**Background**

A brand that sells science kits online wants a vibrating drawing robot: a small battery toy that a child builds at home and sets on paper, where it wanders and draws by itself. Parents buy it as a gift. Kits that arrive broken, or won't run once built, come back, and the margin is too thin to carry returns.

**Goals**

- Draw with felt pens in three colours at once on plain paper. The path need not be steered.
- Suit children from six, with an adult helping, and leave the electric circuit in plain view for teaching.
- Go together by hand, without tools or soldering at home. A dried-out pen must be changed by hand.
- Run at 3 V and 0.75 W for 6 hours on one set of household alkaline cells, which the buyer supplies.

**Constraints**

- 50,000 kits a year. This is a cheap product, and cost decides between designs that work.
- Ready to use, it stands within a circle of 100 mm and is at most 220 mm high. It weighs at most 120 g with cells.
- It must not topple on a surface tilted by 10°.
- The kit without cells packs into a box of 200 × 100 × 30 mm inside, and survives a 1 m drop in its parcel.
- Pens must still write after a year in the warehouse.
- Toy safety to ISO 8124, pen caps to ISO 11540, cells to IEC 60086.
- Indoor use, on tables and floors.
- The maker packs and assembles kits, and has a workshop for wood, sheet, printing and light machining. Outside suppliers offer moulding, casting, presswork, turned parts, wire goods, rubber, textiles, electronics and catalogue components.

The designer's answer:

**What has to shake, and how hard**

The robot needs no wheels. If something unloads its feet one after another, they slip and it creeps. The force must be comparable with the weight: 1.18 N at the 120 g limit, 1.01 N at the 103 g I expect.

A motor with its shaft level would throw the unbalance up and down in one plane. With the shaft upright the pull sweeps round the compass and rocks the frame over each foot in turn, so I stand it up. A 130-size toy motor is cheap, runs on 3 V and takes 0.25 A at about 6,400 rpm, which is the 0.75 W allowed.

The unbalance is a one-sided arm pressed on the 2 mm shaft. A brass weight would be smaller, but this arm turns near children's fingers, under a cover that is only taped on. In firm TPU, reaching 17.5 mm, it has about 3.2 g mm of unbalance. At 670 rad/s that gives 3.2×10⁻⁶ × 670² = 1.4 N, above the weight even at the mass limit. It acts some 165 mm above the paper, so it rocks the frame far more than it pushes it.

The shaft carries 1.4 N about 13 mm beyond its bush, which is 23 MPa in 2 mm steel. The motor gives 0.8 mN m at working speed and 2.9 stalled. What the shaken frame absorbs I can't work out on paper, so the running speed has to be measured.

**Three pens as the legs**

I could build a chassis with legs and clip pens to it. That adds pieces, and the pens must then be set level with the feet. If the pens are the legs, every foot draws, and at rest all three touch.

Upright pens on the same nib circle, 42.4 mm in radius, would need a top plate of about 96 mm. I lean them inward by 6.5°. The top plate shrinks to 62 mm over its lobes, and the lean fixes the height at which each plate fits.

Cells come next. Six hours at 0.25 A is 1.5 Ah. AAA cells hold about 1 Ah, so it takes two AA cells, 46 g, nearly half the robot. Lying just below the motor they would have short leads, but the centre of mass would rise to about 123 mm above the table with the caps on. The robot then stands on their inner edges, 39.5 mm out. With 19.8 mm from the centre to each tipping edge, it would fall at atan(19.8/123) = 9.1°.

So the cells lie on a lower plate, 38 mm above the table with the caps on. The centre of mass comes down to about 68 mm when running. A centred holder would run into one barrel, and its open blade into another, so I turn it 57° and shift it 5 mm. That moves the centre of mass by 55/103 × 5 = 2.7 mm and leaves atan(18.5/68) = 15.2°.

**Leaning round pens in flat plywood**

Both plates are 2 mm plywood, laser-cut. A moulded frame would need a large tool, while the laser lets me correct a fit when a batch of motors or barrels changes. A laser cuts square to the sheet, so each pen hole is a slot, slightly longer than wide.

In the lower plate the lean asks for 8.28 mm and I give 8.18, so the thin barrel binds and braces the frame. Two low teeth leave 7.84 mm across for the 8 mm barrel. If the whole 1.4 N goes through one nib, the barrel bends by 1.4 × 25 = 35 N mm at the plate, only 1.3 MPa.

A slice of silicone tube, 7 mm in bore, is stretched over each barrel under the plate. The three share 62 g of plate, holder and cells, 0.2 N each. I estimate that they slip at 7 N.

The motor goes into an opening of its own outline, 0.2 mm clear, whose flats take the torque. Four teeth bite 0.2 mm each and hold it by friction. The arm tries to tilt the can with 1.4 × 16 = 22 N mm. With an estimated push-in force of 35 N, the teeth resist with about 35 × 6.3 = 220 N mm. Whether the wood keeps that grip after hours of shaking is to be tested.

Bare, the arm would be within reach of fingers and hair. A moulded ABS cup of 4.2 g closes over it, 42 mm across at the rim. It clears the arm by 2 mm and the pens' plugs by 1 mm. Pegs pressed into the plate would need holes true to less than 0.1 mm, and the cut strays by about that. So its three ears stand on pads of foam tape, like the holder. The pads have 140 mm² between them, and at an estimated 0.3 MPa they hold about 40 N. The motor sits with only its rounded edge above the plate. If it sat 10 mm higher, the cover with its pads would grow from 21 to 31 mm, too high for the box.

**Pens that stay wet**

A barrel moulded 129 mm long with a 0.7 mm wall is a hard shot. Extruded PP tube, cut to length, is not. Moulded PP ends press in: a nib holder below, and above a plug whose 5.7 mm stem enters the top plate. Each has two barb rings that seal in the tube. Nib and ink reservoir are bought.

The cap has two conflicting jobs. It must seal the nib for a year, yet let a child breathe if inhaled. I hang a small sealing cup on three ribs inside an open sleeve. About 9 mm² of air way remains round the cup. Each cap flares to 9.6 mm and serves as a foot in storage.

**A circuit to look at**

A bought slide switch would hide the contact. I use a brass knife blade on the end wall of an open ABS holder, wired between the two cells. Its pivot is the rivet that already carries one cell spring, and its jaw sits under the other cell's plus contact. A wave washer presses with 9 N, which gives about 9 × 0.2 × 3 × 2 = 11 N mm of friction. That is 0.6 N at the finger. The shaking, 1.4 N on 103 g, puts only about 0.15 N mm on the 1 g blade, so it stays shut.

Rivets, tags, blade and jaw are headed or stamped, which suits 50,000 to 100,000 a year. The two leads are stranded copper in PVC, 1.1 mm thick. They are crimped at the holder, where one finger of the tag grips the insulation so that the strands don't take the shaking. They rise slack between the pens to the motor and are soldered there before packing.

**From box to paper**

The factory builds the pens and the wired holder with its motor. At home:

1. Tape the holder to the lower plate.
2. Push the motor up into the top plate until only its rounded edge stands above it, shaft first, since its terminal block won't pass.
3. Press on the arm, with the rear end of the shaft backed, then tape the cover over it.
4. Push one pen up through the lower plate, press the top plate onto its plug, then push in the other two pens.
5. Level the robot by drawing a pen down by up to 2 mm, then slide the rings up to the plate.
6. Put in the cells, pull the caps and close the switch.

A dry pen pulls out downward.

**Against the brief**

The model that follows still lacks a fuse and enough tape under its cover, and can't be released until it has both.

- Three colours, self-moving: the pull exceeds the weight at 6,400 rpm; the drawing itself is to be tested.
- Circle of 100 mm: met, 98 mm over the capped feet, with the switch blade inside that in every position.
- Height of 220 mm: met, 185.4 mm to the top of the cover with caps on.
- Mass of 120 g: met, about 103 g with cells, summed from the pieces.
- Tilt of 10°: met at rest by calculation, 15.2° at the worst edge when drawing. With the caps on, the centre of mass is about 81 mm up, and the robot tips at atan((19.8 − 2.7)/81) = 11.9°. This sets how far out the pens stand: 5 mm further in, with the holder 6.5 mm off centre to clear them, it would tip at atan((17.3 − 3.5)/81) = 9.7°. Running on the slope is to be tested.
- 3 V and 0.75 W: not shown. The motor's rated point, 3 × 0.25 = 0.75 W, leaves no margin; if the running current proves higher, the motor needs another winding.
- Six hours: 1.5 Ah is within what an alkaline AA cell usually gives at this drain; to be tested. As the cells sag the motor slows, and at 84% of its speed the pull is down to the weight, 1.4 × 0.84² = 1.0 N. If the drawing stops too early, the arm must be heavier.
- Box of 200 × 100 × 30 mm: met. The longest piece is a 168 mm pen, the widest the lower plate, 93 mm, and the holder with its blade shut is about 18 mm high, over 4 mm of plates. The cover, 21 mm high with its pads, lies beside the plates.
- Parcel drop, a year's storage and cap air flow to ISO 11540: to be tested.
- ISO 8124: missed as drawn, since its pull test takes 70 N and the cover's tape an estimated 40 N. The rest, with falls from a table, is to be tested.
- Cells to IEC 60086: met. An LR6 is at most 14.5 × 50.5 mm; the bays are 14.6 mm wide, with 54.6 mm from plus contact to spring seat.
- No tools or soldering at home: met by the push fits and the wired holder. Pens changed by hand, children from six: not shown. The motor's estimated 35 N is a job for the adult, and the hand forces are to be tested; where they are too high, the teeth or beads must bite less.
- Circuit in view: met; the cover hides only the arm and the motor's nose.
- 50,000 a year: moulding, heading and stamping suit it; the laser's hours for 100,000 plates are to be worked out. Cost: not costed, and it must be before release.

The kit has weak spots, and the first is a need that it misses. Nothing cuts the current of a blocked arm, just under 1 A, so the kit is for alkaline cells only. A resettable fuse in the red lead must do it. It has to hold the running current and trip below the stalled one, so I can choose it only when both are measured. Each ohm in it takes 0.25 V from the motor; what that costs in speed has to be measured too, and made up in the arm if the pull falls below the weight. The fuse can't cut a short across the holder's bare tags, so how hot that gets is to be tested; if too hot, the tags need a cover. The cover over the arm is held only by tape, whose pads must grow from 140 to over 70/0.3 = 233 mm²; the arm stays soft in case it comes off. A cap takes an estimated 30 N to pull, and the pens are held only by friction, so the barrel must be held while uncapping.

design.py (build123d, millimetres) builds the pieces and their assembly, and ends with product, the parts list, where each made piece names the folder of its shop programs. Its other words: bodies: what moves as one, the first standing still; joins: how the copies of a body hold; joints: a tree, each at 0 in the pose drawn; holds_by: the pair that keeps a setting, or hand, or load; lifted: off the floor for this move; flexible: thin and springy; stops: copies that meet at the end of a range; cables: drawn only; order: each copy with the way it comes from, and how far; show: about six seconds of the product at work; set: formed after fitting; comes_out: pulls right out; bends: pressed aside as the other moves; yearly: how many are made in a year; spec: the ratings, loads, sizes and flows of such a product; drives: what moves each axis; tools: tool points with their payload. Part 1 of 2:

FILE: design.py
"""Doodle Robot: a tripod of three felt pens that an unbalanced toy motor shakes across the paper."""
from math import acos, asin, atan2, copysign, cos, degrees, radians, sin, tan

from build123d import *


# Tripod
LEAN = 6.5  # of each pen, toward the centre line
FOOT_R = 44
PEN_ANGLES = {"Red": 210, "Blue": 330, "Yellow": 90}
PEN_SETTING = 2  # a pen is drawn down about this far to level the robot, and its ring pushed back up to the plate
PLY = 2
LOWER_D, LOWER_Z = 93, 38
TOP_D, TOP_WAIST_D = 62, 53  # over the three lobes, and between them
LOBE_ANGLE, LOBE_ROOT_ANGLE = 58, 70
LOBE_CORNER_R = 1
PAD_MARGIN = 1  # the lower plate's opening stops this far short of each tape pad
TOOTH_R, TOOTH_BITE = 0.5, 0.2  # teeth in the top plate's openings crush as motor and plugs go in, twice as far as piece and cut stray
MOTOR_PLAY, MOTOR_TOOTH_ANGLE = 0.2, 40  # the seat never binds on the can; its four teeth alone grip, with about 35 N to push in
BARREL_PLAY, BARREL_BITE = 0.1, 0.08  # across its slot in the lower plate, the thin barrel slides between two low teeth
BARREL_BIND = 0.1  # the slot is this much shorter than the lean asks, so the springy barrel binds in it and braces the frame

# Pen: stations run along its axis from the cap's foot
PEN_D, BARREL_BORE, BARREL_LEN = 8, 6.6, 129
PEN_GRIP, LAND = 0.1, 2.8  # seats are straight over a land, and have draft beyond it
BARB_GRIP, BARB_W, BARB_ATS = 0.28, 0.7, (1, 2.3)  # two rings on each spigot bite into the barrel and seal it
LEAD_IN = 0.3
CAP_LEN, CAP_FOOT_D = 31.5, 9.6
CAP_WALL, CAP_SEAT, CAP_DEPTH, CAP_PLAY = 0.75, 5, 18.5, 0.1  # the mouth guides the cap on the nib holder
CUP_AT, CUP_WALL, CUP_RIBS = 10.5, 0.7, 3  # the nib's cup hangs on ribs, and leaves 9 mm2 of air way through the cap for ISO 11540
CUP_GRIP, CUP_BEAD, CUP_BEAD_AT = 0.22, 0.09, 0.5  # a bead in the cup grips and seals on the nose, with about 30 N to pull off
BAND = 1.2  # flange of the nib holder
SPIGOT_LEN, SPIGOT_BORE = 6, 4.6  # of nib holder and end plug
NOSE_LEN, NOSE_D, NOSE_LAND = 8, 3.6, 3
VENT_W, VENT_DEPTH = 0.5, 0.3  # air groove beside the nib
NIB_D, NIB_LEN, NIB_OUT, NIB_POINT, NIB_TIP_D = 2, 30, 4.5, 2.5, 0.7
NIB_TAIL_D, NIB_GRIP, NIB_NECK = 1.3, 0.2, 1.4  # the nib's step bears on a shoulder in its holder
RESERVOIR_D = 6.3
PLUG_FLANGE, PLUG_D, PLUG_LEN = 0.8, 5.7, 5.5
PLUG_BORE, PLUG_CROWN = 3.7, 1
PLUG_FLANGE_D = 7.4  # the flange is a cone from here to the barrel's size, and leads the barrel through its ring and its slot
RING_D, RING_LEN = 10, 4
RING_BORE = 7  # stock tube, stretched over the barrel; it slips at about 7 N and carries 0.2 N of the lower plate
DRAFT, INSIDE_R = 1, 0.4  # of all mouldings

# Motor: standard 130 frame, front face at z = 0
MOTOR_Z = 165.5  # only the can's rounded edge stands above the top plate
CAN_D, CAN_FLATS, CAN_LEN, CAN_EDGE_R = 20.1, 15.1, 19, 0.9
MOTOR_LEN = 25
NOSE_BOSS_D, NOSE_BOSS_H = 6.15, 1.7
TAIL_BOSS_D, TAIL_BOSS_H, TAIL_BOSS_FLAT = 10, 2.3, 3.55
SHAFT_D, SHAFT_OUT, SHAFT_TAIL = 2, 12, 0.7
CAN_WALL, SHAFT_PLAY, BUSH_LEN = 0.5, 0.04, 1.7
CAN_TAB_W, CAN_TAB_HOOK = 2, 1.1
DIMPLE_W, DIMPLE_L, DIMPLE_DEPTH = 2.4, 1.8, 0.35  # pressed into each round side, as the stop for a magnet
END_CAP_WALL, END_CAP_LIP = 1.3, 1.2
BLOCK_W, BLOCK_H = 8.5, 1.4  # terminal block
MAGNET_BORE, MAGNET_W, MAGNET_LEN = 13.2, 11, 12
MAGNET_WIRE, MAGNET_SPRING_W = 0.6, 8.4
CORE_D, CORE_LEN, CORE_Z = 12.6, 8, -9
CORE_HUB_D, POLE_W, SHOE_T, POLE_SLOT = 4.4, 2, 1, 1.8
COIL_T, COIL_FROM, COIL_TO = 1.6, 2.4, 4.5
COMMUTATOR_D, COMMUTATOR_LEN, SEGMENT_T, SEGMENT_GAP = 3.8, 5, 0.3, 0.5
COLLAR_D, COLLAR_T = 6, 1
SPACER_D, END_FLOAT = 3.4, 0.1
BRUSH_T, BRUSH_W, BRUSH_Z, BRUSH_ROOT = 0.2, 1.8, -22, 3.2
MOTOR_TAG = (6.6, 9.4)  # tip of a brush's solder tag

# Eccentric arm
ARM_ANGLE = 15
ARM_D, ARM_H, ARM_REACH, ARM_BEND_R = 4.2, 9, 17.5, 2.3
WEIGHT_FROM, WEIGHT_BLEND, WEIGHT_H = 6, 2, 5.6
ARM_BORE_DEPTH, ARM_GRIP = 4.5, 0.2  # the elastic hub is stretched over the motor's standard 2 mm shaft

# Cover over the arm
COVER_D, COVER_H, COVER_WALL = 42, 19.5, 1  # it stands between the sweep of the arm and the stems of the end plugs
EAR_R, EAR_W, EAR_L, EAR_H, EAR_ANGLE = 20.5, 10, 13, 2, 30  # each ear is midway between two pens
COVER_PAD_R, COVER_PAD_W, COVER_PAD_L = 23, 4, 12  # one tape pad under each ear

# Cell holder: x toward the switch end, z = 0 under the tray; two bays for IEC LR6 (AA) cells
HOLDER_ANGLE, HOLDER_SHIFT = 57, (-3, -4)
PAD_W, PAD_T = 24, 1.5
PAD_L, PAD_R = 14, 1  # one pad under each end of the tray
TRAY_L, TRAY_W, TRAY_H, TRAY_CORNER_R = 61, 33, 14, 3.5
WALL, FLOOR, SIDE_H = 1.4, 1.2, 7
END_DRAFT, SHUT_OFF = 0.5, 3
CELL_D, CELL_LEN, CELL_PIP_D, CELL_PIP_H = 14.3, 50.3, 5.1, 1.2  # the user supplies the cells
CELL_PIP_LEAST = 1  # of IEC 60086
CELL_PITCH, BAY_D = 15.6, 14.6
CLIP_X, CLIP_L, CLIP_FLANK, CLIP_CORNER_R = 13, 13, 12, 2
CLIP_BARB, CLIP_TIP, CLIP_CURL, WINDOW_W = 1.1, 0.9, 1, 3
FIN_L, FIN_T, FIN_H = 8, 1.2, 12  # between the cells, opposite each pair of clips, so that a cell can't roll past them
RAMP_Y, RAMP_T, RAMP_TOP, RAMP_ANGLE, RAMP_PLAY = 13, 1.2, 13.9, 40, 0.2  # a ramp beside each plus contact pushes the cell back on its spring as it goes down
SIGHT_D, SIGHT_ZS = 1.4, (7.6, 11.4)  # small holes in the middle of each end wall
FLOOR_HOLE_D, FLOOR_HOLE_X, FLOOR_HOLE_PITCH = 2, -6, 4
BACKING_Y, BACKING_W = 1.9, 1.6  # rib that backs the blade beside the jaw

# Contacts and knife switch
STRIP = 0.3  # tags, jaw and shim
RIVET_D, RIVET_HOLE, RIVET_BORE, RIVET_HOLLOW = 3, 3.1, 2.2, 1
STAR_D, STAR_T, PETALS, PETAL_W = 5.6, 0.4, 5, 1.6
BUTTON_D, BUTTON_H, BUTTON_RIM = 5.5, 1.3, 0.5  # the plus contact is a dome on a straight rim
SHOULDER_D, FLANGE_D, FLANGE_T = 4, 7.5, 0.5
STAKE_D, STAKE_H, RIVET_EDGE_R = 4.2, 0.5, 0.25  # the head that clamps a spring's eye on the flange
WAVE_D, WAVE_BORE, WAVE_T, WAVE_FREE = 7.5, 4.2, 0.5, 0.75  # a light wave washer: its working and its free height
SHIM_D = 7
SPRING_D, SPRING_TIP_D = 7.5, 5.5
SPRING_WIRE, SPRING_FREE = 0.6, 6.8
SPRING_TURNS = (0.75, 1.25, 3.75, 4.25)  # where the eye, the flat base, the cone and the flat tip end
TAG_EYE_D, TAG_W, TAG_ROOT, TAG_REACH = 5.6, 4, 3.3, 4.4
CRIMP_W, CRIMP_SEAM = 1.6, 0.02  # two fingers of the tag are curled shut round the lead
CORE_CRIMP_D = 0.5  # presses the stripped end, folded double, from 0.28 mm2 of copper to 0.23
SLEEVE_CRIMP_D = 1  # grips the insulation, and keeps the shaking from the strands
TAG_ANGLES = {"plus": 0, "minus": -90}  # from the horizontal
BLADE_T, BLADE_W, BLADE_LEN, BLADE_OPEN = 1, 4, 21, 152
BLADE_CRANK, BLADE_KNEE = 3.5, 25  # how far the blade steps aside from its pivot, and at what angle
BLADE_EYE_D, BLADE_PLAY, BLADE_FILLET = 8, 0.2, 1
PADDLE_L, PADDLE_W, PADDLE_R = 5, 5.6, 1.5
JAW_EYE_D, JAW_BAR_W, JAW_DROP, JAW_FILLET = 5.3, 2.1, 6.6, 0.5
TONGUE_X, TONGUE_W, TONGUE_ROOT, TONGUE_R = -6.8, 3, -3.95, 0.9  # the tongue stands aside from the cell's way in
TONGUE_BENDS = ((45, 1.3), (-55, 3.3), (45, 1))  # each bend and the straight after it; the blade lifts the nose by 0.35, against 0.7 N
LEAD_D = 1.1
RED_LEAD = ((-12, 7, 132), (-14, 3, 121), (-15, -2, 109), (-17, -9, 95), (-20, -16.5, 81), (-23.5, -24, 66))  # points on the slack leads
BLACK_LEAD = ((3, 7, 130), (-2, 4, 118), (-7, 1, 106), (-14, -5, 94), (-21, -13, 82), (-26, -21, 70))


def slope(angle):
    return tan(radians(angle))


# Sizes that follow
FOOT_Z = (CAP_FOOT_D / 2 - LEAD_IN) * sin(radians(LEAN))
BARREL_AT = CAP_LEN + BAND
PLUG_AT = BARREL_AT + BARREL_LEN
NIB_AT = CAP_LEN - CAP_SEAT - NOSE_LEN - NIB_OUT
RESERVOIR_AT = BARREL_AT + SPIGOT_LEN
RING_AT = (LOWER_Z - FOOT_Z - RING_D / 2 * sin(radians(LEAN))) / cos(radians(LEAN)) - RING_LEN
TOP_Z = FOOT_Z + (PLUG_AT + PLUG_FLANGE) * cos(radians(LEAN)) + PLUG_FLANGE_D / 2 * sin(radians(LEAN))
CAP_BORE = PEN_D - 2 * CAP_WALL
SPIGOT_D = BARREL_BORE + PEN_GRIP
END_CAP_FLOOR = -MOTOR_LEN + END_CAP_WALL
CELL_Y, CELL_Z = CELL_PITCH / 2, FLOOR + CELL_D / 2
END_X = TRAY_L / 2 - WALL  # inner face of an end wall, at the cells' height
SIDE_Y = TRAY_W / 2 - WALL
CLIP_NOSE_Y = CELL_Y + CELL_D / 2 - CLIP_BARB
CLIP_NOSE_Z = CELL_Z + ((BAY_D / 2) ** 2 - (CLIP_NOSE_Y - CELL_Y) ** 2) ** 0.5
RIVET_GRIP = WALL + STRIP
SHOULDER_H = BLADE_T + WAVE_T
SPRING_SEAT = SHOULDER_H + FLANGE_T
SPRING_LEN = 2 * END_X - STRIP - BUTTON_H - CELL_LEN - SPRING_SEAT
CRIMP_Y = (TAG_W - CRIMP_W) / 2
CRIMPS = ((CRIMP_Y, CORE_CRIMP_D), (-CRIMP_Y, SLEEVE_CRIMP_D))
BLADE_SHUT = degrees(asin((BUTTON_D / 2 + BLADE_CRANK + BLADE_W / 2) / CELL_PITCH))  # it lies on the plus contact's rim
SIDE_EDGE = Vector(TRAY_W / 2 - SIDE_H * slope(DRAFT) - CELL_Y, CELL_Z - SIDE_H)
BLADE_FLAT = 180 + degrees(atan2(SIDE_EDGE.Y, SIDE_EDGE.X) + asin((BLADE_CRANK - BLADE_W / 2) / SIDE_EDGE.length))  # it lies on the side wall
BASE = (Align.CENTER, Align.CENTER, Align.MIN)
HUNG = (Align.CENTER, Align.CENTER, Align.MAX)


def pen_radius(z):
    """How far a pen's axis is from the centre line at height z."""
    return FOOT_R - (z - FOOT_Z) * slope(LEAN)


def pen_seat(d, bite, play=0.0, bind=0.0):
    """The square-cut slot for a leaning round of diameter d, with a tooth at each side."""
    with BuildSketch(mode=Mode.PRIVATE) as seat:
        SlotOverall(d / cos(radians(LEAN)) + PLY * slope(LEAN) - bind, d + play)
        with GridLocations(1, d + 2 * (TOOTH_R - bite), 1, 2):
            Circle(TOOTH_R, mode=Mode.SUBTRACT)
    return seat.sketch


def can_outline(inset=0.0):
    """The motor's round with two flats, so much smaller on each side."""
    with BuildSketch(mode=Mode.PRIVATE) as outline:
        Circle(CAN_D / 2 - inset)
        Rectangle(2 * CAN_D, CAN_FLATS - 2 * inset, mode=Mode.INTERSECT)
    return outline.sketch


# Plates

def lobed_outline():
    """A disc with a broad lobe toward each pen."""
    rim, root = Vector(TOP_D / 2, 0), Vector(TOP_WAIST_D / 2, 0)
    rim_half, root_half = LOBE_ANGLE / 2, LOBE_ROOT_ANGLE / 2
    with BuildSketch(mode=Mode.PRIVATE) as outline:
        with BuildLine():
            for angle in PEN_ANGLES.values():
                CenterArc((0, 0), rim.X, angle - rim_half, 2 * rim_half)
                CenterArc((0, 0), root.X, angle + root_half, 360 / len(PEN_ANGLES) - 2 * root_half)
                for side in (-1, 1):
                    Line(root.rotate(Axis.Z, angle + side * root_half), rim.rotate(Axis.Z, angle + side * rim_half))
        make_face()
        fillet(outline.vertices(), LOBE_CORNER_R)
    return outline.sketch


def make_lower_plate():
    outline, barrel_seat = lobed_outline(), pen_seat(PEN_D, BARREL_BITE, BARREL_PLAY, BARREL_BIND)
    with BuildSketch() as opening:  # it leaves a land under each end of the holder
        add(outline)
        with Locations(Rot(0, 0, HOLDER_ANGLE) * Pos(*HOLDER_SHIFT)):
            Rectangle(TRAY_L - 2 * (PAD_L + PAD_MARGIN), LOWER_D, mode=Mode.INTERSECT)
    with BuildPart() as plate:
        with BuildSketch():
            Circle(LOWER_D / 2)
            add(opening.sketch, mode=Mode.SUBTRACT)
            with PolarLocations(pen_radius(LOWER_Z + PLY / 2), len(PEN_ANGLES), PEN_ANGLES["Yellow"]):
                add(barrel_seat, mode=Mode.SUBTRACT)
        extrude(amount=PLY)
    return plate.part


def make_top_plate():
    outline, can, plug_seat = lobed_outline(), can_outline(-MOTOR_PLAY / 2), pen_seat(PLUG_D, TOOTH_BITE)
    tooth = Vector(CAN_D / 2 + TOOTH_R - TOOTH_BITE, 0).rotate(Axis.Z, MOTOR_TOOTH_ANGLE)
    with BuildSketch() as motor_seat:  # for the standard 130 frame, whose flats take the torque
        add(can)
        with GridLocations(2 * tooth.X, 2 * tooth.Y, 2, 2):
            Circle(TOOTH_R, mode=Mode.SUBTRACT)
    with BuildPart() as plate:
        with BuildSketch():
            add(outline)
            add(motor_seat.sketch, mode=Mode.SUBTRACT)
            with PolarLocations(pen_radius(TOP_Z + PLY / 2), len(PEN_ANGLES), PEN_ANGLES["Yellow"]):
                add(plug_seat, mode=Mode.SUBTRACT)
        extrude(amount=PLY)
    return plate.part


# Pens

def make_barrel():
    with BuildPart() as barrel:
        with BuildSketch():
            Circle(PEN_D / 2)
            Circle(BARREL_BORE / 2, mode=Mode.SUBTRACT)
        extrude(amount=BARREL_LEN)
    return barrel.part


def make_ring():
    with BuildPart() as ring:
        with BuildSketch():
            Circle(RING_D / 2)
            Circle(RING_BORE / 2, mode=Mode.SUBTRACT)
        extrude(amount=RING_LEN)
    return ring.part


def cap_bore_r(z):
    """Inside of the cap's flared sleeve at height z."""
    return (CAP_FOOT_D + (PEN_D - CAP_FOOT_D) * z / CAP_LEN) / 2 - CAP_WALL


def make_cap():
    """Foot at z = 0. A sleeve that is open from end to end, so that a child who inhales it can breathe; a cup inside it seals the nib."""
    rim_z, floor_z = CAP_LEN - CUP_AT, CAP_LEN - CAP_DEPTH
    bead_r, under_z = (NOSE_D - CUP_GRIP) / 2, floor_z - CUP_WALL
    cup_r = bead_r + CUP_BEAD
    with BuildPart() as air_way:  # one of those round the cup, between two ribs
        for z in (under_z, rim_z):
            flare = (rim_z - z) * slope(DRAFT)
            with BuildSketch(Plane.XY.offset(z)) as section:
                Circle(cap_bore_r(rim_z) + flare)
                Circle(cup_r + CUP_WALL - flare, mode=Mode.SUBTRACT)
                for side in (-1, 1):
                    with Locations(Rot(0, 0, 180 + side * (180 / CUP_RIBS - 90)) * Pos(-(CUP_WALL + (z - under_z) * slope(DRAFT)) / 2, 0)):
                        Rectangle(CAP_FOOT_D, 2 * CAP_FOOT_D, align=(Align.MIN, Align.CENTER), mode=Mode.SUBTRACT)
                fillet(section.vertices(), INSIDE_R)
        loft(ruled=True)
    with BuildPart() as cap:
        Cone(CAP_FOOT_D / 2, PEN_D / 2, CAP_LEN, align=BASE)
        chamfer(cap.edges().filter_by(GeomType.CIRCLE).sort_by(Axis.Z)[0], LEAD_IN)
        Cone(cap_bore_r(0), cap_bore_r(under_z), under_z, align=BASE, mode=Mode.SUBTRACT)
        with PolarLocations(0, CUP_RIBS, 90):
            add(air_way.part, mode=Mode.SUBTRACT)
        with BuildSketch(Plane.XZ):  # the cup with its bead, and the mouth
            Polygon((0, floor_z), (cup_r - (rim_z - LAND - floor_z) * slope(DRAFT), floor_z), (cup_r, rim_z - LAND), (cup_r, rim_z - 2 * CUP_BEAD_AT),
                    (bead_r, rim_z - CUP_BEAD_AT), (cup_r + LEAD_IN / 2, rim_z), (CAP_BORE / 2 - (CUP_AT - LAND) * slope(DRAFT), rim_z),
                    (CAP_BORE / 2, CAP_LEN - LAND), (CAP_BORE / 2, CAP_LEN - LEAD_IN), (CAP_BORE / 2 + LEAD_IN / 2, CAP_LEN), (0, CAP_LEN), align=None)
        revolve(axis=Axis.Z, mode=Mode.SUBTRACT)
    return cap.part


def seat_profile(d, root_z, length, barbs=()):
    """Radius and height along a push-fit seat from its root: the land with its barb rings, the drafted rest, the lead-in. A negative length points down."""
    way, tip_r, barb_r = copysign(1, length), d / 2 - (abs(length) - LAND) * slope(DRAFT), (BARREL_BORE + BARB_GRIP) / 2
    rings = [(r, root_z + way * (at + step)) for at in barbs for r, step in ((d / 2, -BARB_W / 3), (barb_r, 0), (d / 2, 2 * BARB_W / 3))]
    return [(d / 2, root_z), *rings, (d / 2, root_z + way * LAND), (tip_r, root_z + length - way * 2 * LEAD_IN), (tip_r - LEAD_IN, root_z + length)]


def make_nib_holder():
    """The cap's mouth meets the flange at z = 0; the nose points down."""
    tip_z, tail_z, nib_r = -CAP_SEAT - NOSE_LEN, BAND + SPIGOT_LEN, (NIB_D - NIB_GRIP) / 2
    with BuildPart() as holder:
        with BuildSketch(Plane.XZ):
            Polygon((0, tip_z), (NOSE_D / 2 - LEAD_IN / 2, tip_z), (NOSE_D / 2, tip_z + LEAD_IN), (NOSE_D / 2, tip_z + NOSE_LAND),
                    *reversed(seat_profile(CAP_BORE - CAP_PLAY, 0, -CAP_SEAT)), (PEN_D / 2, 0),
                    (PEN_D / 2 - BAND * slope(DRAFT), BAND), *seat_profile(SPIGOT_D, BAND, SPIGOT_LEN, BARB_ATS), (0, tail_z), align=None)
        revolve(axis=Axis.Z)
        with BuildSketch(Plane.XZ):
            Polygon((0, tip_z), (nib_r, tip_z), (nib_r, tip_z + LAND), (NIB_NECK / 2, tip_z + LAND),
                    (SPIGOT_BORE / 2 - (tail_z + CAP_SEAT) * slope(DRAFT), -CAP_SEAT), (SPIGOT_BORE / 2, tail_z), (0, tail_z), align=None)
        revolve(axis=Axis.Z, mode=Mode.SUBTRACT)
        with Locations((0, 0, tip_z)):
            Box(VENT_W, nib_r + VENT_DEPTH, NOSE_LEN, align=(Align.CENTER, Align.MIN, Align.MIN), mode=Mode.SUBTRACT)
    return holder.part


def make_end_plug():
    """The barrel's end meets the flange at z = 0; the stem above it goes through the top plate."""
    top_z = PLUG_FLANGE + PLUG_LEN
    with BuildPart() as plug:
        with BuildSketch(Plane.XZ):
            Polygon((0, -SPIGOT_LEN), *reversed(seat_profile(SPIGOT_D, 0, -SPIGOT_LEN, BARB_ATS)), (PEN_D / 2, 0),
                    (PLUG_FLANGE_D / 2, PLUG_FLANGE), *seat_profile(PLUG_D, PLUG_FLANGE, PLUG_LEN), (0, top_z), align=None)
        revolve(axis=Axis.Z)
        with Locations((0, 0, -SPIGOT_LEN)):
            Cone(SPIGOT_BORE / 2, PLUG_BORE / 2, SPIGOT_LEN + top_z - PLUG_CROWN, align=BASE, mode=Mode.SUBTRACT)
        fillet(plug.edges().filter_by_position(Axis.Z, top_z - PLUG_CROWN - 0.01, top_z - PLUG_CROWN + 0.01), INSIDE_R)
    return plug.part


def make_nib():
    with BuildPart() as nib:
        with BuildSketch(Plane.XZ):
            Polygon((0, 0), (NIB_TIP_D / 2, 0), (NIB_D / 2, NIB_POINT), (NIB_D / 2, NIB_OUT + LAND), (NIB_TAIL_D / 2, NIB_OUT + LAND),
                    (NIB_TAIL_D / 2, NIB_LEN), (0, NIB_LEN), align=None)
        revolve(axis=Axis.Z)
        fillet(nib.edges().filter_by(GeomType.CIRCLE).sort_by(Axis.Z)[0], NIB_TIP_D / 2)
    return nib.part


def make_ink_reservoir():
    with BuildPart() as reservoir:
        Cylinder(RESERVOIR_D / 2, BARREL_LEN - 2 * SPIGOT_LEN, align=BASE)
        Cylinder(NIB_TAIL_D / 2, NIB_AT + NIB_LEN - RESERVOIR_AT, align=BASE, mode=Mode.SUBTRACT)  # where the nib sticks in it
    return reservoir.part


# Motor, bought as one unit

def can_tabs():
    """The can's two tabs, which run down grooves in the end cap and hook under them."""
    outer, inner, hook_z = CAN_D / 2, CAN_D / 2 - CAN_WALL, END_CAP_FLOOR - CAN_WALL
    with BuildPart(mode=Mode.PRIVATE) as tabs:
        with BuildSketch(Plane.XZ):
            Polygon((inner, -CAN_LEN), (inner, END_CAP_FLOOR), (outer - CAN_TAB_HOOK, END_CAP_FLOOR), (outer - CAN_TAB_HOOK, hook_z), (outer, hook_z), (outer, -CAN_LEN), align=None)
            mirror(about=Plane.YZ)
        extrude(amount=CAN_TAB_W / 2, both=True)
    return tabs.part


def dimples(inset=0.0):
    """A wedge in each round side of the can, deepest where the magnet begins."""
    outer, stop_z = CAN_D / 2 - inset, CORE_Z + MAGNET_LEN / 2
    with BuildPart(mode=Mode.PRIVATE) as wedges:
        with BuildSketch(Plane.XZ):
            Polygon((outer - DIMPLE_DEPTH, stop_z), (outer + DIMPLE_DEPTH / 4, stop_z), (outer + DIMPLE_DEPTH / 4, stop_z + DIMPLE_L), align=None)
            mirror(about=Plane.YZ)
        extrude(amount=DIMPLE_W / 2, both=True)
        with BuildSketch(Plane.YZ):
            with Locations((0, stop_z)):
                Ellipse(DIMPLE_W / 2 - LEAD_IN / 3, DIMPLE_L)
        extrude(amount=CAN_D, both=True, mode=Mode.INTERSECT)
    return wedges.part


def make_motor_can():
    with BuildPart() as can:
        extrude(can_outline(), amount=-CAN_LEN)
        fillet(can.edges().group_by(Axis.Z)[-1], CAN_EDGE_R)
        Cylinder(NOSE_BOSS_D / 2, NOSE_BOSS_H, align=BASE)
        fillet(can.edges().group_by(Axis.Z)[-1], CAN_WALL)
        extrude(Pos(0, 0, -CAN_WALL) * can_outline(CAN_WALL), amount=-CAN_LEN, mode=Mode.SUBTRACT)
        with Locations((0, 0, -CAN_WALL)):
            Cylinder(NOSE_BOSS_D / 2 - CAN_WALL, BUSH_LEN, align=BASE, mode=Mode.SUBTRACT)
        Cylinder(SPACER_D / 2, NOSE_BOSS_H, align=BASE, mode=Mode.SUBTRACT)
        add(can_tabs())
        add(dimples(CAN_WALL))
        add(dimples(), mode=Mode.SUBTRACT)
    return can.part


def make_motor_bush():
    with BuildPart() as bush:
        with BuildSketch(Plane.XY.offset(-CAN_WALL)):
            Circle(NOSE_BOSS_D / 2 - CAN_WALL)
            Circle((SHAFT_D + SHAFT_PLAY) / 2, mode=Mode.SUBTRACT)
        extrude(amount=BUSH_LEN)
    return bush.part


def make_motor_magnet():
    with BuildPart() as magnet:
        with BuildSketch(Plane.XY.offset(CORE_Z)):
            Circle(CAN_D / 2 - CAN_WALL)
            Circle(MAGNET_BORE / 2, mode=Mode.SUBTRACT)
            Rectangle(CAN_D, MAGNET_W, align=(Align.MIN, Align.CENTER), mode=Mode.INTERSECT)
        extrude(amount=MAGNET_LEN / 2, both=True)
    return magnet.part


def make_motor_magnet_spring():
    """A wire U along one flat of the can, which wedges the magnets apart."""
    y = CAN_FLATS / 2 - CAN_WALL - MAGNET_WIRE / 2
    x, top_z, low_z = MAGNET_SPRING_W / 2, CORE_Z + MAGNET_LEN / 2, CORE_Z - MAGNET_LEN / 2
    leg_y = (MAGNET_W + MAGNET_WIRE) / 2
    with BuildPart() as spring:
        with BuildLine() as path:
            FilletPolyline((-x, leg_y, low_z), (-x, leg_y, top_z), (0, y, top_z), (x, leg_y, top_z), (x, leg_y, low_z), radius=2 * MAGNET_WIRE)
        with BuildSketch(Plane(path.line @ 0, z_dir=path.line % 0)):
            Circle(MAGNET_WIRE / 2)
        sweep()
    return spring.part


def make_motor_brush():
    """A leaf from the commutator to the solder tag, about its own middle height."""
    rub = (COMMUTATOR_D + BRUSH_T) / 2
    with BuildPart() as brush:
        with BuildSketch():
            with BuildLine():
                FilletPolyline((rub, -rub), (rub, rub), (BRUSH_ROOT, CAN_FLATS / 2 - 2 * END_CAP_WALL), (BRUSH_ROOT, (CAN_FLATS + BLOCK_H / 2) / 2), MOTOR_TAG, radius=2 * BRUSH_T)
            trace(line_width=BRUSH_T)
        extrude(amount=BRUSH_W / 2, both=True)
    return brush.part


BRUSHES = [Pos(0, 0, BRUSH_Z) * Rot(0, turn, 0) for turn in (0, 180)]


def make_motor_end_cap():
    tabs, brush = can_tabs(), make_motor_brush()
    with BuildPart() as end_cap:
        extrude(Pos(0, 0, -CAN_LEN) * can_outline(), amount=CAN_LEN - MOTOR_LEN)
        fillet(end_cap.edges().group_by(Axis.Z)[0], END_CAP_WALL)
        extrude(Pos(0, 0, -CAN_LEN) * can_outline(CAN_WALL), amount=END_CAP_LIP)
        with BuildSketch(Plane.XY.offset(-MOTOR_LEN)):
            with Locations((0, CAN_FLATS / 2)):
                RectangleRounded(BLOCK_W, 2 * BLOCK_H, BLOCK_H / 2)
        extrude(amount=MOTOR_LEN - CAN_LEN)
        with BuildSketch(Plane.XY.offset(-MOTOR_LEN)):
            Circle(TAIL_BOSS_D / 2)
            with Locations((0, -TAIL_BOSS_FLAT)):
                Rectangle(TAIL_BOSS_D, TAIL_BOSS_D, align=(Align.CENTER, Align.MAX), mode=Mode.SUBTRACT)
        extrude(amount=-TAIL_BOSS_H)
        fillet(end_cap.edges().group_by(Axis.Z)[0], CAN_WALL)
        extrude(Pos(0, 0, END_CAP_FLOOR) * can_outline(END_CAP_WALL), amount=MOTOR_LEN, mode=Mode.SUBTRACT)
        Cylinder((SHAFT_D + SHAFT_PLAY) / 2, MOTOR_LEN + TAIL_BOSS_H, align=HUNG, mode=Mode.SUBTRACT)
        add(tabs, mode=Mode.SUBTRACT)
        for place in BRUSHES:  # each brush drops into a slit
            extrude((place * brush).faces().sort_by(Axis.Z)[0], amount=MOTOR_LEN, dir=(0, 0, 1), mode=Mode.SUBTRACT)
    return end_cap.part


def make_motor_shaft():
    with BuildPart() as shaft:
        with Locations((0, 0, SHAFT_OUT)):
            Cylinder(SHAFT_D / 2, SHAFT_OUT + MOTOR_LEN + TAIL_BOSS_H + SHAFT_TAIL, align=HUNG)
        chamfer(shaft.edges().filter_by(GeomType.CIRCLE), LEAD_IN)
    return shaft.part


def make_motor_core():
    """The stack of three-pole laminations."""
    with BuildPart() as core:
        with BuildSketch(Plane.XY.offset(CORE_Z)):
            Circle(CORE_D / 2)
            Circle(CORE_D / 2 - SHOE_T, mode=Mode.SUBTRACT)
            with PolarLocations(CORE_D / 2, 3, 60):
                Rectangle(4 * SHOE_T, POLE_SLOT, mode=Mode.SUBTRACT)
            with PolarLocations(0, 3):
                Rectangle((CORE_D - SHOE_T) / 2, POLE_W, align=(Align.MIN, Align.CENTER))
            Circle(CORE_HUB_D / 2)
            Circle(SHAFT_D / 2, mode=Mode.SUBTRACT)
        extrude(amount=CORE_LEN / 2, both=True)
    return core.part


def make_motor_coil():
    with BuildPart() as coil:
        with BuildSketch(Plane.YZ.offset(COIL_FROM)):
            with Locations((0, CORE_Z)):
                RectangleRounded(POLE_W + 2 * COIL_T, CORE_LEN + 2 * COIL_T, COIL_T)
                Rectangle(POLE_W, CORE_LEN, mode=Mode.SUBTRACT)
        extrude(amount=COIL_TO - COIL_FROM)
    return coil.part


def make_motor_commutator_hub():
    """Runs from the core down to the end cap's floor, where it takes the armature's weight."""
    with BuildPart() as hub:
        with BuildSketch(Plane.XY.offset(END_CAP_FLOOR)):
            Circle(COMMUTATOR_D / 2 - SEGMENT_T)
        extrude(amount=CORE_Z - CORE_LEN / 2 - END_CAP_FLOOR)
        with Locations((0, 0, END_CAP_FLOOR + SEGMENT_GAP + COMMUTATOR_LEN)):
            Cylinder(COLLAR_D / 2, COLLAR_T, align=BASE)
        Cylinder(SHAFT_D / 2, MOTOR_LEN, align=HUNG, mode=Mode.SUBTRACT)
    return hub.part


def make_motor_commutator_segment():
    with BuildPart() as segment:
        with BuildSketch(Plane.XZ):
            with Locations((COMMUTATOR_D / 2, END_CAP_FLOOR + SEGMENT_GAP)):
                Rectangle(SEGMENT_T, COMMUTATOR_LEN, align=(Align.MAX, Align.MIN))
        revolve(axis=Axis.Z, revolution_arc=120 - degrees(2 * SEGMENT_GAP / COMMUTATOR_D))
    return segment.part


def make_motor_spacer():
    with BuildPart() as spacer:
        with BuildSketch(Plane.XY.offset(CORE_Z + CORE_LEN / 2)):
            Circle(SPACER_D / 2)
            Circle(SHAFT_D / 2, mode=Mode.SUBTRACT)
        extrude(amount=-CAN_WALL - END_FLOAT - CORE_Z - CORE_LEN / 2)
    return spacer.part


def make_eccentric_arm():
    """An elbow with a deeper outer end; the hub's mouth is at z = 0."""
    axis_z, weight_z, bore_r = ARM_H - ARM_D / 2, ARM_H - WEIGHT_H / 2, (SHAFT_D - ARM_GRIP) / 2
    with BuildPart() as arm:
        with BuildLine(Plane.XZ):
            FilletPolyline((0, 0), (0, axis_z), (WEIGHT_FROM, axis_z), radius=ARM_BEND_R)
        with BuildSketch():
            Circle(ARM_D / 2)
        sweep()
        with BuildSketch(Plane.YZ.offset(WEIGHT_FROM)):
            with Locations((0, axis_z)):
                Circle(ARM_D / 2)
        with BuildSketch(Plane.YZ.offset(WEIGHT_FROM + WEIGHT_BLEND)) as weight:
            with Locations((0, weight_z)):
                Ellipse(ARM_D / 2, WEIGHT_H / 2)
        loft()
        extrude(weight.sketch, amount=ARM_REACH - WEIGHT_FROM - WEIGHT_BLEND)
        fillet(arm.faces().sort_by(Axis.X)[-1].edges(), 2 * LEAD_IN)
        Cylinder(bore_r, ARM_BORE_DEPTH, align=BASE, mode=Mode.SUBTRACT)
        Cone(bore_r + LEAD_IN, bore_r, LEAD_IN, align=BASE, mode=Mode.SUBTRACT)
    return arm.part


def make_arm_cover():
    """A cup with its rim at z = 0, and three ears that are taped to the top plate."""
    rim_r, inner_h = COVER_D / 2, COVER_H - COVER_WALL
    with BuildPart() as ear:
        for z in (0, EAR_H):
            with BuildSketch(Plane.XY.offset(z)):
                with Locations((EAR_R, 0)):
                    RectangleRounded(EAR_W - 2 * z * slope(DRAFT), EAR_L - 2 * z * slope(DRAFT), PAD_R)
        loft(ruled=True)
    with BuildPart() as cover:
        Cone(rim_r, rim_r - COVER_H * slope(DRAFT), COVER_H, align=BASE)
        fillet(cover.edges().filter_by(GeomType.CIRCLE).sort_by(Axis.Z)[-1], 1.5 * COVER_WALL)
        with PolarLocations(0, len(PEN_ANGLES), EAR_ANGLE):
            add(ear.part)
        Cone(rim_r - COVER_WALL, rim_r - COVER_WALL - inner_h * slope(DRAFT), inner_h, align=BASE, mode=Mode.SUBTRACT)
        fillet(cover.edges().filter_by_position(Axis.Z, inner_h - 0.01, inner_h + 0.01), INSIDE_R)
    return cover.part


def make_cover_pad():
    with BuildPart() as pad:
        with BuildSketch():
            RectangleRounded(COVER_PAD_W, COVER_PAD_L, PAD_R)
        extrude(amount=PAD_T)
    return pad.part


# Cell holder

def end_wall_x(z):
    """The drafted inner face of an end wall at height z."""
    return END_X + (z - CELL_Z) * slope(END_DRAFT)


def clip_windows():
    """The room under the four clips, open through the floor so that the mould draws."""
    bay_y = CELL_Y + BAY_D / 2
    with BuildPart(mode=Mode.PRIVATE) as windows:
        with BuildSketch(Plane.YZ):
            with BuildLine():
                Polyline((CLIP_NOSE_Y, CLIP_NOSE_Z), (bay_y - WINDOW_W + CLIP_NOSE_Z * slope(SHUT_OFF), CLIP_NOSE_Z), (bay_y - WINDOW_W, 0),
                         (bay_y + CELL_Z * slope(DRAFT), 0), (bay_y, CELL_Z))
                RadiusArc((bay_y, CELL_Z), (CLIP_NOSE_Y, CLIP_NOSE_Z), -BAY_D / 2)
            make_face()
            mirror(about=Plane.YZ)
        extrude(amount=TRAY_L / 2, both=True)
        with BuildSketch(Plane.XZ):
            with Locations((-CLIP_X, 0), (CLIP_X, 0)):
                Trapezoid(CLIP_L + 2 * SIDE_H * slope(SHUT_OFF), TRAY_H, 90 - SHUT_OFF, align=(Align.CENTER, Align.MIN))
        extrude(amount=TRAY_W / 2, both=True, mode=Mode.INTERSECT)
    return windows.part


def cell_ramp(contact_h):
    """The ramp for a plus contact that stands so far off the end wall. The cell's shoulder slides down it, and stands clear once the pip is on the contact."""
    rise = contact_h + CELL_PIP_LEAST - RAMP_PLAY
    knee_z, back_x = RAMP_TOP - rise / slope(RAMP_ANGLE), END_X + WALL / 2
    with BuildPart(mode=Mode.PRIVATE) as ramp:
        with BuildSketch(Plane.XZ):
            Polygon((end_wall_x(0) - rise, 0), (back_x, 0), (back_x, RAMP_TOP), (end_wall_x(RAMP_TOP), RAMP_TOP), (end_wall_x(knee_z) - rise, knee_z), align=None)
        extrude(amount=TRAY_W / 2)
        with BuildSketch(Plane.YZ):
            with Locations((-RAMP_Y, 0)):
                Trapezoid(RAMP_T, TRAY_H, 90 - END_DRAFT, align=(Align.CENTER, Align.MIN))
        extrude(amount=TRAY_L / 2, mode=Mode.INTERSECT)
    return ramp.part


def make_holder_tray():
    windows, ramps = clip_windows(), [cell_ramp(BUTTON_H + STRIP), Rot(0, 0, 180) * cell_ramp(BUTTON_H)]
    with BuildPart() as clips:
        with BuildSketch(Plane.YZ):
            waist, tip_y = (TRAY_W / 2 - CELL_Z * slope(DRAFT), CELL_Z), TRAY_W / 2 - CLIP_CURL
            with BuildLine():
                Polyline((tip_y, TRAY_H), (tip_y - CLIP_TIP, TRAY_H), (CLIP_NOSE_Y, CLIP_NOSE_Z), (CLIP_NOSE_Y, 0), (TRAY_W / 2, 0), waist)
                TangentArc(waist, (tip_y, TRAY_H), tangent=(-slope(DRAFT), 1))
            make_face()
            mirror(about=Plane.YZ)
        extrude(amount=TRAY_L / 2, both=True)
        with BuildSketch(Plane.XZ) as side_view:
            with Locations((-CLIP_X, SIDE_H), (CLIP_X, SIDE_H)):
                Trapezoid(CLIP_L, TRAY_H - SIDE_H, 90 - CLIP_FLANK, align=(Align.CENTER, Align.MIN))
            fillet(side_view.vertices().group_by(Axis.Y)[-1], CLIP_CORNER_R)
        extrude(amount=TRAY_W / 2, both=True, mode=Mode.INTERSECT)
    with BuildPart() as fins:
        with BuildSketch(Plane.YZ):
            Trapezoid(FIN_T, FIN_H, 90 - END_DRAFT, align=(Align.CENTER, Align.MIN))
        extrude(amount=TRAY_L / 2, both=True)
        with BuildSketch(Plane.XZ) as side_view:
            with Locations((-CLIP_X, 0), (CLIP_X, 0)):
                Trapezoid(FIN_L, FIN_H, 90 - SHUT_OFF, align=(Align.CENTER, Align.MIN))
            fillet(side_view.vertices().group_by(Axis.Y)[-1], CLIP_CORNER_R)
        extrude(amount=FIN_T, both=True, mode=Mode.INTERSECT)
    with BuildPart() as tray:
        with BuildSketch(Plane.YZ) as end_view:
            Trapezoid(TRAY_W, TRAY_H, 90 - DRAFT, align=(Align.CENTER, Align.MIN))
            fillet(end_view.vertices().group_by(Axis.Y)[-1], TRAY_CORNER_R)
        extrude(amount=TRAY_L / 2, both=True)
        with BuildSketch(Plane.XY.offset(FLOOR)):  # the bays
            Rectangle(2 * end_wall_x(FLOOR), 2 * (SIDE_Y + (FLOOR - SIDE_H) * slope(DRAFT)))
        with BuildSketch(Plane.XY.offset(SIDE_H)):
            Rectangle(2 * end_wall_x(SIDE_H), 2 * SIDE_Y)
        loft(mode=Mode.SUBTRACT)
        with BuildSketch(Plane.XZ):  # all that lies between the end walls, above the low sides
            Polygon((-end_wall_x(SIDE_H), SIDE_H), (end_wall_x(SIDE_H), SIDE_H), (end_wall_x(TRAY_H), TRAY_H), (-end_wall_x(TRAY_H), TRAY_H), align=None)
        extrude(amount=TRAY_W / 2, both=True, mode=Mode.SUBTRACT)
        add([fins.part, *ramps])
        fillet(tray.edges().filter_by_position(Axis.Z, FLOOR - 0.01, FLOOR + 0.01), INSIDE_R)
        add(clips.part)
        add(windows, mode=Mode.SUBTRACT)
        with BuildSketch(Plane.XZ.offset(-BACKING_Y)):
            Polygon((end_wall_x(0) - STRIP, 0), (END_X + WALL / 2, 0), (END_X + WALL / 2, TRAY_H), (END_X + STRIP, TRAY_H),
                    (end_wall_x(TRAY_H - WALL) - STRIP, TRAY_H - WALL), align=None)
        extrude(amount=BACKING_W / 2, both=True)
        for end in (Plane.YZ.offset(-TRAY_L / 2), Plane.YZ.offset(TRAY_L / 2)):
            with BuildSketch(end):
                with Locations((-CELL_Y, CELL_Z), (CELL_Y, CELL_Z)):
                    Circle(RIVET_HOLE / 2)
                with Locations(*((0, z) for z in SIGHT_ZS)):
                    Circle(SIGHT_D / 2)
            extrude(amount=2 * WALL, both=True, mode=Mode.SUBTRACT)
        with Locations((FLOOR_HOLE_X, -FLOOR_HOLE_PITCH / 2), (FLOOR_HOLE_X, FLOOR_HOLE_PITCH / 2)):
            Cylinder(FLOOR_HOLE_D / 2, FLOOR, align=BASE, mode=Mode.SUBTRACT)
    return tray.part


def make_tape_pad():
    with BuildPart() as pad:
        with BuildSketch():
            RectangleRounded(PAD_L, PAD_W, PAD_R)
        extrude(amount=PAD_T)
    return pad.part


def rivet_tail():
    """Shank from z = 0 down through wall and strip, with its hollow end split and spread into a star."""
    with BuildPart(mode=Mode.PRIVATE) as tail:
        Cylinder(RIVET_D / 2, RIVET_GRIP, align=HUNG)
        with BuildSketch(Plane.XY.offset(-RIVET_GRIP)):
            Circle(RIVET_D / 2)
            with PolarLocations(STAR_D / 4, PETALS):
                SlotOverall(STAR_D / 2, PETAL_W)
        extrude(amount=-STAR_T)
        with Locations((0, 0, RIVET_HOLLOW - RIVET_GRIP)):
            Cylinder(RIVET_BORE / 2, RIVET_HOLLOW + STAR_T, align=HUNG, mode=Mode.SUBTRACT)
    return tail.part


def make_contact_rivet():
    """Its domed head is the contact for a cell's plus pip."""
    tail = rivet_tail()
    with BuildPart() as rivet:
        with BuildSketch(Plane.XZ):
            with BuildLine():
                Polyline((0, BUTTON_H), (0, 0), (BUTTON_D / 2, 0), (BUTTON_D / 2, BUTTON_RIM))
                TangentArc((0, BUTTON_H), (BUTTON_D / 2, BUTTON_RIM), tangent=(1, 0))
            make_face()
        revolve(axis=Axis.Z)
        add(tail)
    return rivet.part


def make_spring_rivet():
    """Shoulder, flange, and a post that is staked over a cell spring's eye; at the switch end the blade turns on the shoulder."""
    tail = rivet_tail()
    with BuildPart() as rivet:
        Cylinder(SHOULDER_D / 2, SHOULDER_H, align=BASE)
        with Locations((0, 0, SHOULDER_H)):
            Cylinder(FLANGE_D / 2, FLANGE_T, align=BASE)
            Cylinder(RIVET_D / 2, FLANGE_T + SPRING_WIRE, align=BASE)
        with Locations((0, 0, SPRING_SEAT + SPRING_WIRE)):
            Cylinder(STAKE_D / 2, STAKE_H, align=BASE)
        fillet(rivet.edges().group_by(Axis.Z)[-1], RIVET_EDGE_R)
        add(tail)
    return rivet.part


def make_cell_spring():
    """A conical battery spring at its fitted length. Its base winds in to an eye for the rivet; its tip bears on the cell, and lets the staking punch through."""
    radii = [(RIVET_HOLE + SPRING_WIRE) / 2, (SPRING_D - SPRING_WIRE) / 2, (SPRING_TIP_D - SPRING_WIRE) / 2]
    spots = []
    for k in range(round(SPRING_TURNS[-1] * 12) + 1):
        base, cone = (min(max(k / 12 - start, 0) / (end - start), 1) for start, end in (SPRING_TURNS[0:2], SPRING_TURNS[1:3]))
        r = radii[0] + (radii[1] - radii[0]) * base + (radii[2] - radii[1]) * cone
        spots.append(Vector(r, 0, SPRING_WIRE / 2 + (SPRING_LEN - SPRING_WIRE) * cone).rotate(Axis.Z, 30 * k))
    with BuildPart() as spring:
        with BuildLine() as path:
            Spline(spots)
        with BuildSketch(Plane(path.line @ 0, z_dir=path.line % 0)):
            Circle(SPRING_WIRE / 2)
        sweep()
    return spring.part


def tag_outline():
    """The tag's eye, its tail, and its two fingers as far as they lie flat."""
    with BuildSketch(mode=Mode.PRIVATE) as outline:
        Circle(TAG_EYE_D / 2)
        Rectangle(TAG_REACH, TAG_W, align=(Align.MIN, Align.CENTER))
        fillet([v for v in outline.vertices() if 0 < v.X < TAG_EYE_D / 2], JAW_FILLET)
        with Locations((TAG_ROOT, 0)):
            SlotOverall(TAG_REACH, TAG_W - 2 * CRIMP_W, align=(Align.MIN, Align.CENTER), mode=Mode.SUBTRACT)
        Circle(RIVET_HOLE / 2, mode=Mode.SUBTRACT)
    return outline.sketch


def crimp_angle(bore):
    """How far a finger is curled when its tip is back on the strip."""
    return 360 - degrees(acos((bore / 2 - CRIMP_SEAM) / (bore / 2 + STRIP)))


def make_lead_tag():
    """A flag terminal as crimped, lying on the wall at z = 0. The lead comes from -y: one finger grips its insulation, the next its copper."""
    outline = tag_outline()
    with BuildPart() as tag:
        extrude(outline, amount=STRIP)
        for y, bore in CRIMPS:
            with BuildSketch(Plane.YZ.offset(TAG_REACH)):
                with Locations((y, STRIP / 2)):
                    Rectangle(CRIMP_W, STRIP)
            revolve(axis=Axis((TAG_REACH, 0, STRIP + bore / 2), (0, -1, 0)), revolution_arc=crimp_angle(bore))
    return tag.part


def make_pivot_shim():
    with BuildPart() as shim:
        with BuildSketch():
            Circle(SHIM_D / 2)
            Circle(RIVET_HOLE / 2, mode=Mode.SUBTRACT)
        extrude(amount=STRIP)
    return shim.part


def make_wave_washer():
    with BuildPart() as washer:
        with BuildSketch():
            Circle(WAVE_D / 2)
            Circle(WAVE_BORE / 2, mode=Mode.SUBTRACT)
        extrude(amount=WAVE_T)
    return washer.part


def make_switch_blade():
    """A cranked knife with an eye at one end and a finger paddle at the other."""
    paddle_x, back, edge = BLADE_LEN - PADDLE_L / 2, BLADE_W / 2 - BLADE_CRANK, -BLADE_W / 2 - BLADE_CRANK
    heel = Vector(0, -BLADE_EYE_D / 2).rotate(Axis.Z, -BLADE_KNEE)
    knee = (heel.X + (heel.Y - edge) / slope(BLADE_KNEE), edge)
    with BuildPart() as blade:
        with BuildSketch() as outline:
            Polygon((0, back), (heel.X, heel.Y), knee, (paddle_x, edge), (paddle_x, back), align=None)
            Circle(BLADE_EYE_D / 2)
            with Locations((paddle_x, -BLADE_CRANK)):
                RectangleRounded(PADDLE_L, PADDLE_W, PADDLE_R)
            fillet([v for v in outline.vertices() if min(abs(v.Y - back), abs(v.Y - edge)) < 1e-6], BLADE_FILLET)
            Circle((SHOULDER_D + BLADE_PLAY) / 2, mode=Mode.SUBTRACT)
        extrude(amount=BLADE_T)
    return blade.part


def jaw_outline(tongue_to):
    """The jaw's eye, the bar below it, and its tongue as far up as tongue_to."""
    with BuildSketch(mode=Mode.PRIVATE) as outline:
        near, far, bar_top = TONGUE_X + TONGUE_W / 2, TONGUE_X - TONGUE_W / 2, JAW_BAR_W - JAW_DROP
        Polygon((-JAW_EYE_D / 2, 0), (-JAW_EYE_D / 2, bar_top), (near, bar_top), (near, tongue_to), (far, tongue_to),
                (far, -JAW_DROP), (JAW_EYE_D / 2, -JAW_DROP), (JAW_EYE_D / 2, 0), align=None)
        fillet([v for v in outline.vertices() if v.Y < bar_top + 1e-6], JAW_FILLET)
        Circle(JAW_EYE_D / 2)
        Circle(RIVET_HOLE / 2, mode=Mode.SUBTRACT)
    return outline.sketch


def make_switch_jaw():
    """Flat on the end wall at z = 0; the tongue bows away, comes back to a nose that presses the blade, and flares."""
    outline = jaw_outline(TONGUE_ROOT)
    with BuildPart() as jaw:
        extrude(outline, amount=STRIP)
        with BuildSketch(Plane.YZ.offset(TONGUE_X)):
            with BuildLine():
                at, heading = Vector(TONGUE_ROOT, STRIP / 2), Vector(1, 0)
                for angle, straight in TONGUE_BENDS:
                    bend = JernArc(at, heading, TONGUE_R + STRIP / 2, angle)
                    heading = bend % 1
                    at = Line(bend @ 1, bend @ 1 + heading * straight) @ 1
            trace(line_width=STRIP)
        extrude(amount=TONGUE_W / 2, both=True)
    return jaw.part


def make_cell():
    with BuildPart() as cell:
        Cylinder(CELL_D / 2, CELL_LEN - CELL_PIP_H, align=BASE)
        fillet(cell.edges().filter_by(GeomType.CIRCLE), CELL_PIP_H / 2)
        Cylinder(CELL_PIP_D / 2, CELL_LEN, align=BASE)
    return cell.part


# Places
PENS = {colour: Rot(0, 0, angle) * Pos(FOOT_R, 0, FOOT_Z) * Rot(0, -LEAN, 0) for colour, angle in PEN_ANGLES.items()}
MOTOR = Pos(0, 0, MOTOR_Z)
ROTOR = MOTOR * Rot(0, 0, ARM_ANGLE)
HOLDER = Rot(0, 0, HOLDER_ANGLE) * Pos(*HOLDER_SHIFT, LOWER_Z + PLY + PAD_T)


def on_wall(end, side):
    """A rivet's place on the inner face of an end wall: z toward the cell, y up."""
    return HOLDER * Plane((end * END_X, side * CELL_Y, CELL_Z), x_dir=(0, -end, 0), z_dir=(-end, 0, 0)).location

PLUS, MINUS, PIVOT, JAW = on_wall(-1, 1), on_wall(-1, -1), on_wall(1, 1), on_wall(1, -1)
TAGS = [place * Pos(0, 0, -WALL) * Rot(0, 0, TAG_ANGLES[pole]) * Rot(180, 0, 0) for place, pole in ((PLUS, "plus"), (MINUS, "minus"))]
CONTACT_RIVETS = [PLUS, JAW * Pos(0, 0, STRIP)]
SPRING_RIVETS = [PIVOT * Pos(0, 0, STRIP), MINUS]

if __name__ == "__main__":
    barrel, cap, nib, ring = make_barrel(), make_cap(), make_nib(), make_ring()
    nib_holder, plug, reservoir = make_nib_holder(), make_end_plug(), make_ink_reservoir()
    magnet, brush, coil, segment = make_motor_magnet(), make_motor_brush(), make_motor_coil(), make_motor_commutator_segment()
    contact_rivet, spring_rivet, spring, tag, cell = make_contact_rivet(), make_spring_rivet(), make_cell_spring(), make_lead_tag(), make_cell()
    pad, cover_pad = make_tape_pad(), make_cover_pad()
    assembly = Compound(children=[
        Pos(0, 0, LOWER_Z) * make_lower_plate(),  # Lower plate-1
        Pos(0, 0, TOP_Z) * make_top_plate(),  # Top plate-1
        PENS["Red"] * Pos(0, 0, BARREL_AT) * barrel,  # Red barrel-1
        PENS["Blue"] * Pos(0, 0, BARREL_AT) * barrel,  # Blue barrel-1
        PENS["Yellow"] * Pos(0, 0, BARREL_AT) * barrel,  # Yellow barrel-1
        PENS["Red"] * cap,  # Red cap-1
        PENS["Blue"] * cap,  # Blue cap-1
        PENS["Yellow"] * cap,  # Yellow cap-1
        PENS["Red"] * Pos(0, 0, NIB_AT) * nib,  # Red nib-1
        PENS["Blue"] * Pos(0, 0, NIB_AT) * nib,  # Blue nib-1
        PENS["Yellow"] * Pos(0, 0, NIB_AT) * nib,  # Yellow nib-1
        *[pen * Pos(0, 0, CAP_LEN) * nib_holder for pen in PENS.values()],  # Nib holder
        *[pen * Pos(0, 0, RESERVOIR_AT) * reservoir for pen in PENS.values()],  # Ink reservoir
        *[pen * Pos(0, 0, PLUG_AT) * plug for pen in PENS.values()],  # End plug
        *[pen * Pos(0, 0, RING_AT) * ring for pen in PENS.values()],  # Ring
        MOTOR * make_motor_can(),  # Motor can-1
        MOTOR * make_motor_bush(),  # Motor bush-1
        *[MOTOR * Rot(0, 0, turn) * magnet for turn in (0, 180)],  # Motor magnet
        MOTOR * make_motor_magnet_spring(),  # Motor magnet spring-1
        MOTOR * make_motor_end_cap(),  # Motor end cap-1
        *[MOTOR * place * brush for place in BRUSHES],  # Motor brush
        ROTOR * make_motor_shaft(),  # Motor shaft-1
        ROTOR * make_motor_core(),  # Motor core-1
        *[ROTOR * place * coil for place in PolarLocations(0, 3)],  # Motor coil
        ROTOR * make_motor_commutator_hub(),  # Motor commutator hub-1
        *[ROTOR * place * segment for place in PolarLocations(0, 3)],  # Motor commutator segment
        ROTOR * make_motor_spacer(),  # Motor spacer-1
        ROTOR * Pos(0, 0, SHAFT_OUT - ARM_BORE_DEPTH) * make_eccentric_arm(),  # Eccentric arm-1
        *[Pos(0, 0, TOP_Z + PLY) * place * cover_pad for place in PolarLocations(COVER_PAD_R, len(PEN_ANGLES), EAR_ANGLE)],  # Cover pad
        Pos(0, 0, TOP_Z + PLY + PAD_T) * make_arm_cover(),  # Arm cover-1
        *[HOLDER * Pos(end * (TRAY_L - PAD_L) / 2, 0, -PAD_T) * pad for end in (-1, 1)],  # Tape pad
        HOLDER * make_holder_tray(),  # Holder tray-1
        *[place * contact_rivet for place in CONTACT_RIVETS],  # Contact rivet
        *[place * spring_rivet for place in SPRING_RIVETS],  # Spring rivet
        *[place * Pos(0, 0, SPRING_SEAT) * spring for place in SPRING_RIVETS],  # Cell spring
        *[place * tag for place in TAGS],  # Lead tag
        PIVOT * make_pivot_shim(),  # Pivot shim-1
        SPRING_RIVETS[0] * Rot(0, 0, BLADE_OPEN) * make_switch_blade(),  # Switch blade-1
        SPRING_RIVETS[0] * Pos(0, 0, BLADE_T) * make_wave_washer(),  # Wave washer-1
        JAW * make_switch_jaw(),  # Switch jaw-1
        *[place * Pos(0, 0, SPRING_SEAT + SPRING_LEN) * cell for place in SPRING_RIVETS],  # Cell
    ])


def point(place, x=0.0, y=0.0, z=0.0):
    return list((place * Pos(x, y, z)).position)


def way(place, x=0.0, y=0.0, z=1.0):
    return list((place * Pos(x, y, z)).position - place.position)


def numbered(name, count):
    return [f"{name}-{k + 1}" for k in range(count)]


UP, DOWN = [0, 0, 1], [0, 0, -1]
COLOURS = {"Red": "#b3141f", "Blue": "#1b2a85", "Yellow": "#e8c619"}
MOTOR_NAME = "DC motor 130 size with long shaft, 3 V 0.25 A, 6400 rpm"
STATOR = ["Motor can-1", "Motor bush-1", *numbered("Motor magnet", 2), "Motor magnet spring-1", "Motor end cap-1", *numbered("Motor brush", 2)]
ARMATURE = ["Motor shaft-1", "Motor core-1", *numbered("Motor coil", 3), "Motor commutator hub-1", *numbered("Motor commutator segment", 3), "Motor spacer-1"]
PEN_NUMBERS = [(colour, k + 1) for k, colour in enumerate(PENS)]
BLADE_RANGE = [BLADE_SHUT - BLADE_OPEN, BLADE_FLAT - BLADE_OPEN]


def into_tag(tag):
    """A lead's last points: through the insulation grip to the mouth of the crimp that holds its stripped end."""
    return [["frame", point(tag, TAG_REACH, y, STRIP + SLEEVE_CRIMP_D / 2), way(tag, y=1, z=0)] for y in (-TAG_W / 2 - 0.5, CRIMP_Y - CRIMP_W / 2)]


def pen_steps(colour, k):
    up, down = way(PENS[colour]), way(PENS[colour], z=-1)
    return {"group": f"{colour} pen", "steps": [
        {"put": [f"{colour} barrel-1"]},
        {"put": [f"Nib holder-{k}"], "from": down, "travel": 10},
        {"put": [f"Ink reservoir-{k}"], "from": up, "travel": BARREL_LEN},
        {"put": [f"End plug-{k}"], "from": up, "travel": 10},
        {"put": [f"{colour} nib-1"], "from": down, "travel": NIB_LEN},
        {"put": [f"{colour} cap-1"], "from": down, "travel": CAP_DEPTH},
        {"put": [f"Ring-{k}"], "from": up, "travel": BARREL_LEN + 10}]}


def pen_in(colour):
    return {"put": [f"@{colour} pen"], "from": way(PENS[colour], z=-1), "travel": BARREL_LEN + 10}


product = {
    "name": "Doodle Robot",
    "yearly": 50000,
    "pieces": {
        "Lower plate": {"folder": "lower_plate", "material": "plywood", "finish": "plywood"},
        "Top plate": {"folder": "top_plate", "material": "plywood", "finish": "plywood"},
        **{f"{colour} barrel": {"folder": "barrel", "material": "PP", "finish": f"{tint} plastic"} for colour, tint in COLOURS.items()},
        **{f"{colour} cap": {"folder": "cap", "material": "PP", "finish": f"{tint} plastic"} for colour, tint in COLOURS.items()},
        **{f"{colour} nib": {"bought": "bonded polyester fibre nib 2 x 30", "material": "felt", "finish": f"{tint} plastic", "grams": 0.06} for colour, tint in COLOURS.items()},
        "Nib holder": {"folder": "nib_holder", "material": "PP", "finish": "black plastic"},
        "End plug": {"folder": "end_plug", "material": "PP", "finish": "black plastic"},
        "Ink reservoir": {"bought": "wrapped polyester fibre ink reservoir 6.3 x 117, with water-based ink", "material": "felt", "finish": "white plastic", "grams": 2.2},
        "Ring": {"folder": "ring", "material": "silicone", "finish": "#dcc094 plastic"},
        "Motor can": {"bought": MOTOR_NAME, "material": "steel DC01", "finish": "zinc steel", "grams": 5.5},
        "Motor bush": {"bought": MOTOR_NAME, "material": "sintered bronze", "finish": "bronze", "grams": 0.2},
        "Motor magnet": {"bought": MOTOR_NAME, "material": "ferrite", "finish": "dark grey plastic", "grams": 2.1},
        "Motor magnet spring": {"bought": MOTOR_NAME, "material": "spring steel", "finish": "steel", "grams": 0.07},
        "Motor end cap": {"bought": MOTOR_NAME, "material": "PA6", "finish": "#c3c8b2 plastic", "grams": 1},
        "Motor brush": {"bought": MOTOR_NAME, "material": "phosphor bronze", "finish": "copper", "grams": 0.04},
        "Motor shaft": {"bought": MOTOR_NAME, "material": "hardened shaft steel", "finish": "steel", "grams": 1},
        "Motor core": {"bought": MOTOR_NAME, "material": "electrical steel M400-50A", "finish": "blackened steel", "grams": 3.7},
        "Motor coil": {"bought": MOTOR_NAME, "material": "copper", "finish": "copper", "grams": 0.45},
        "Motor commutator hub": {"bought": MOTOR_NAME, "material": "PA6", "finish": "#c3c8b2 plastic", "grams": 0.08},
        "Motor commutator segment": {"bought": MOTOR_NAME, "material": "copper", "finish": "copper", "grams": 0.05},
        "Motor spacer": {"bought": MOTOR_NAME, "material": "PA6", "finish": "white plastic", "grams": 0.03},
        "Eccentric arm": {"folder": "eccentric_arm", "material": "TPU", "finish": "#f4f2e8 plastic"},  # a firm grade, 55 Shore D
        "Cover pad": {"folder": "cover_pad", "material": "foam", "finish": "black rubber"},  # adhesive on both faces
        "Arm cover": {"folder": "arm_cover", "material": "ABS", "finish": "white plastic"},
        "Tape pad": {"folder": "tape_pad", "material": "foam", "finish": "black rubber"},  # adhesive on both faces
        "Holder tray": {"folder": "holder_tray", "material": "ABS", "finish": "black plastic"},
        "Contact rivet": {"folder": "contact_rivet", "material": "brass C260", "finish": "nickel", "set": True},
        "Spring rivet": {"folder": "spring_rivet", "material": "brass C260", "finish": "nickel", "set": True},
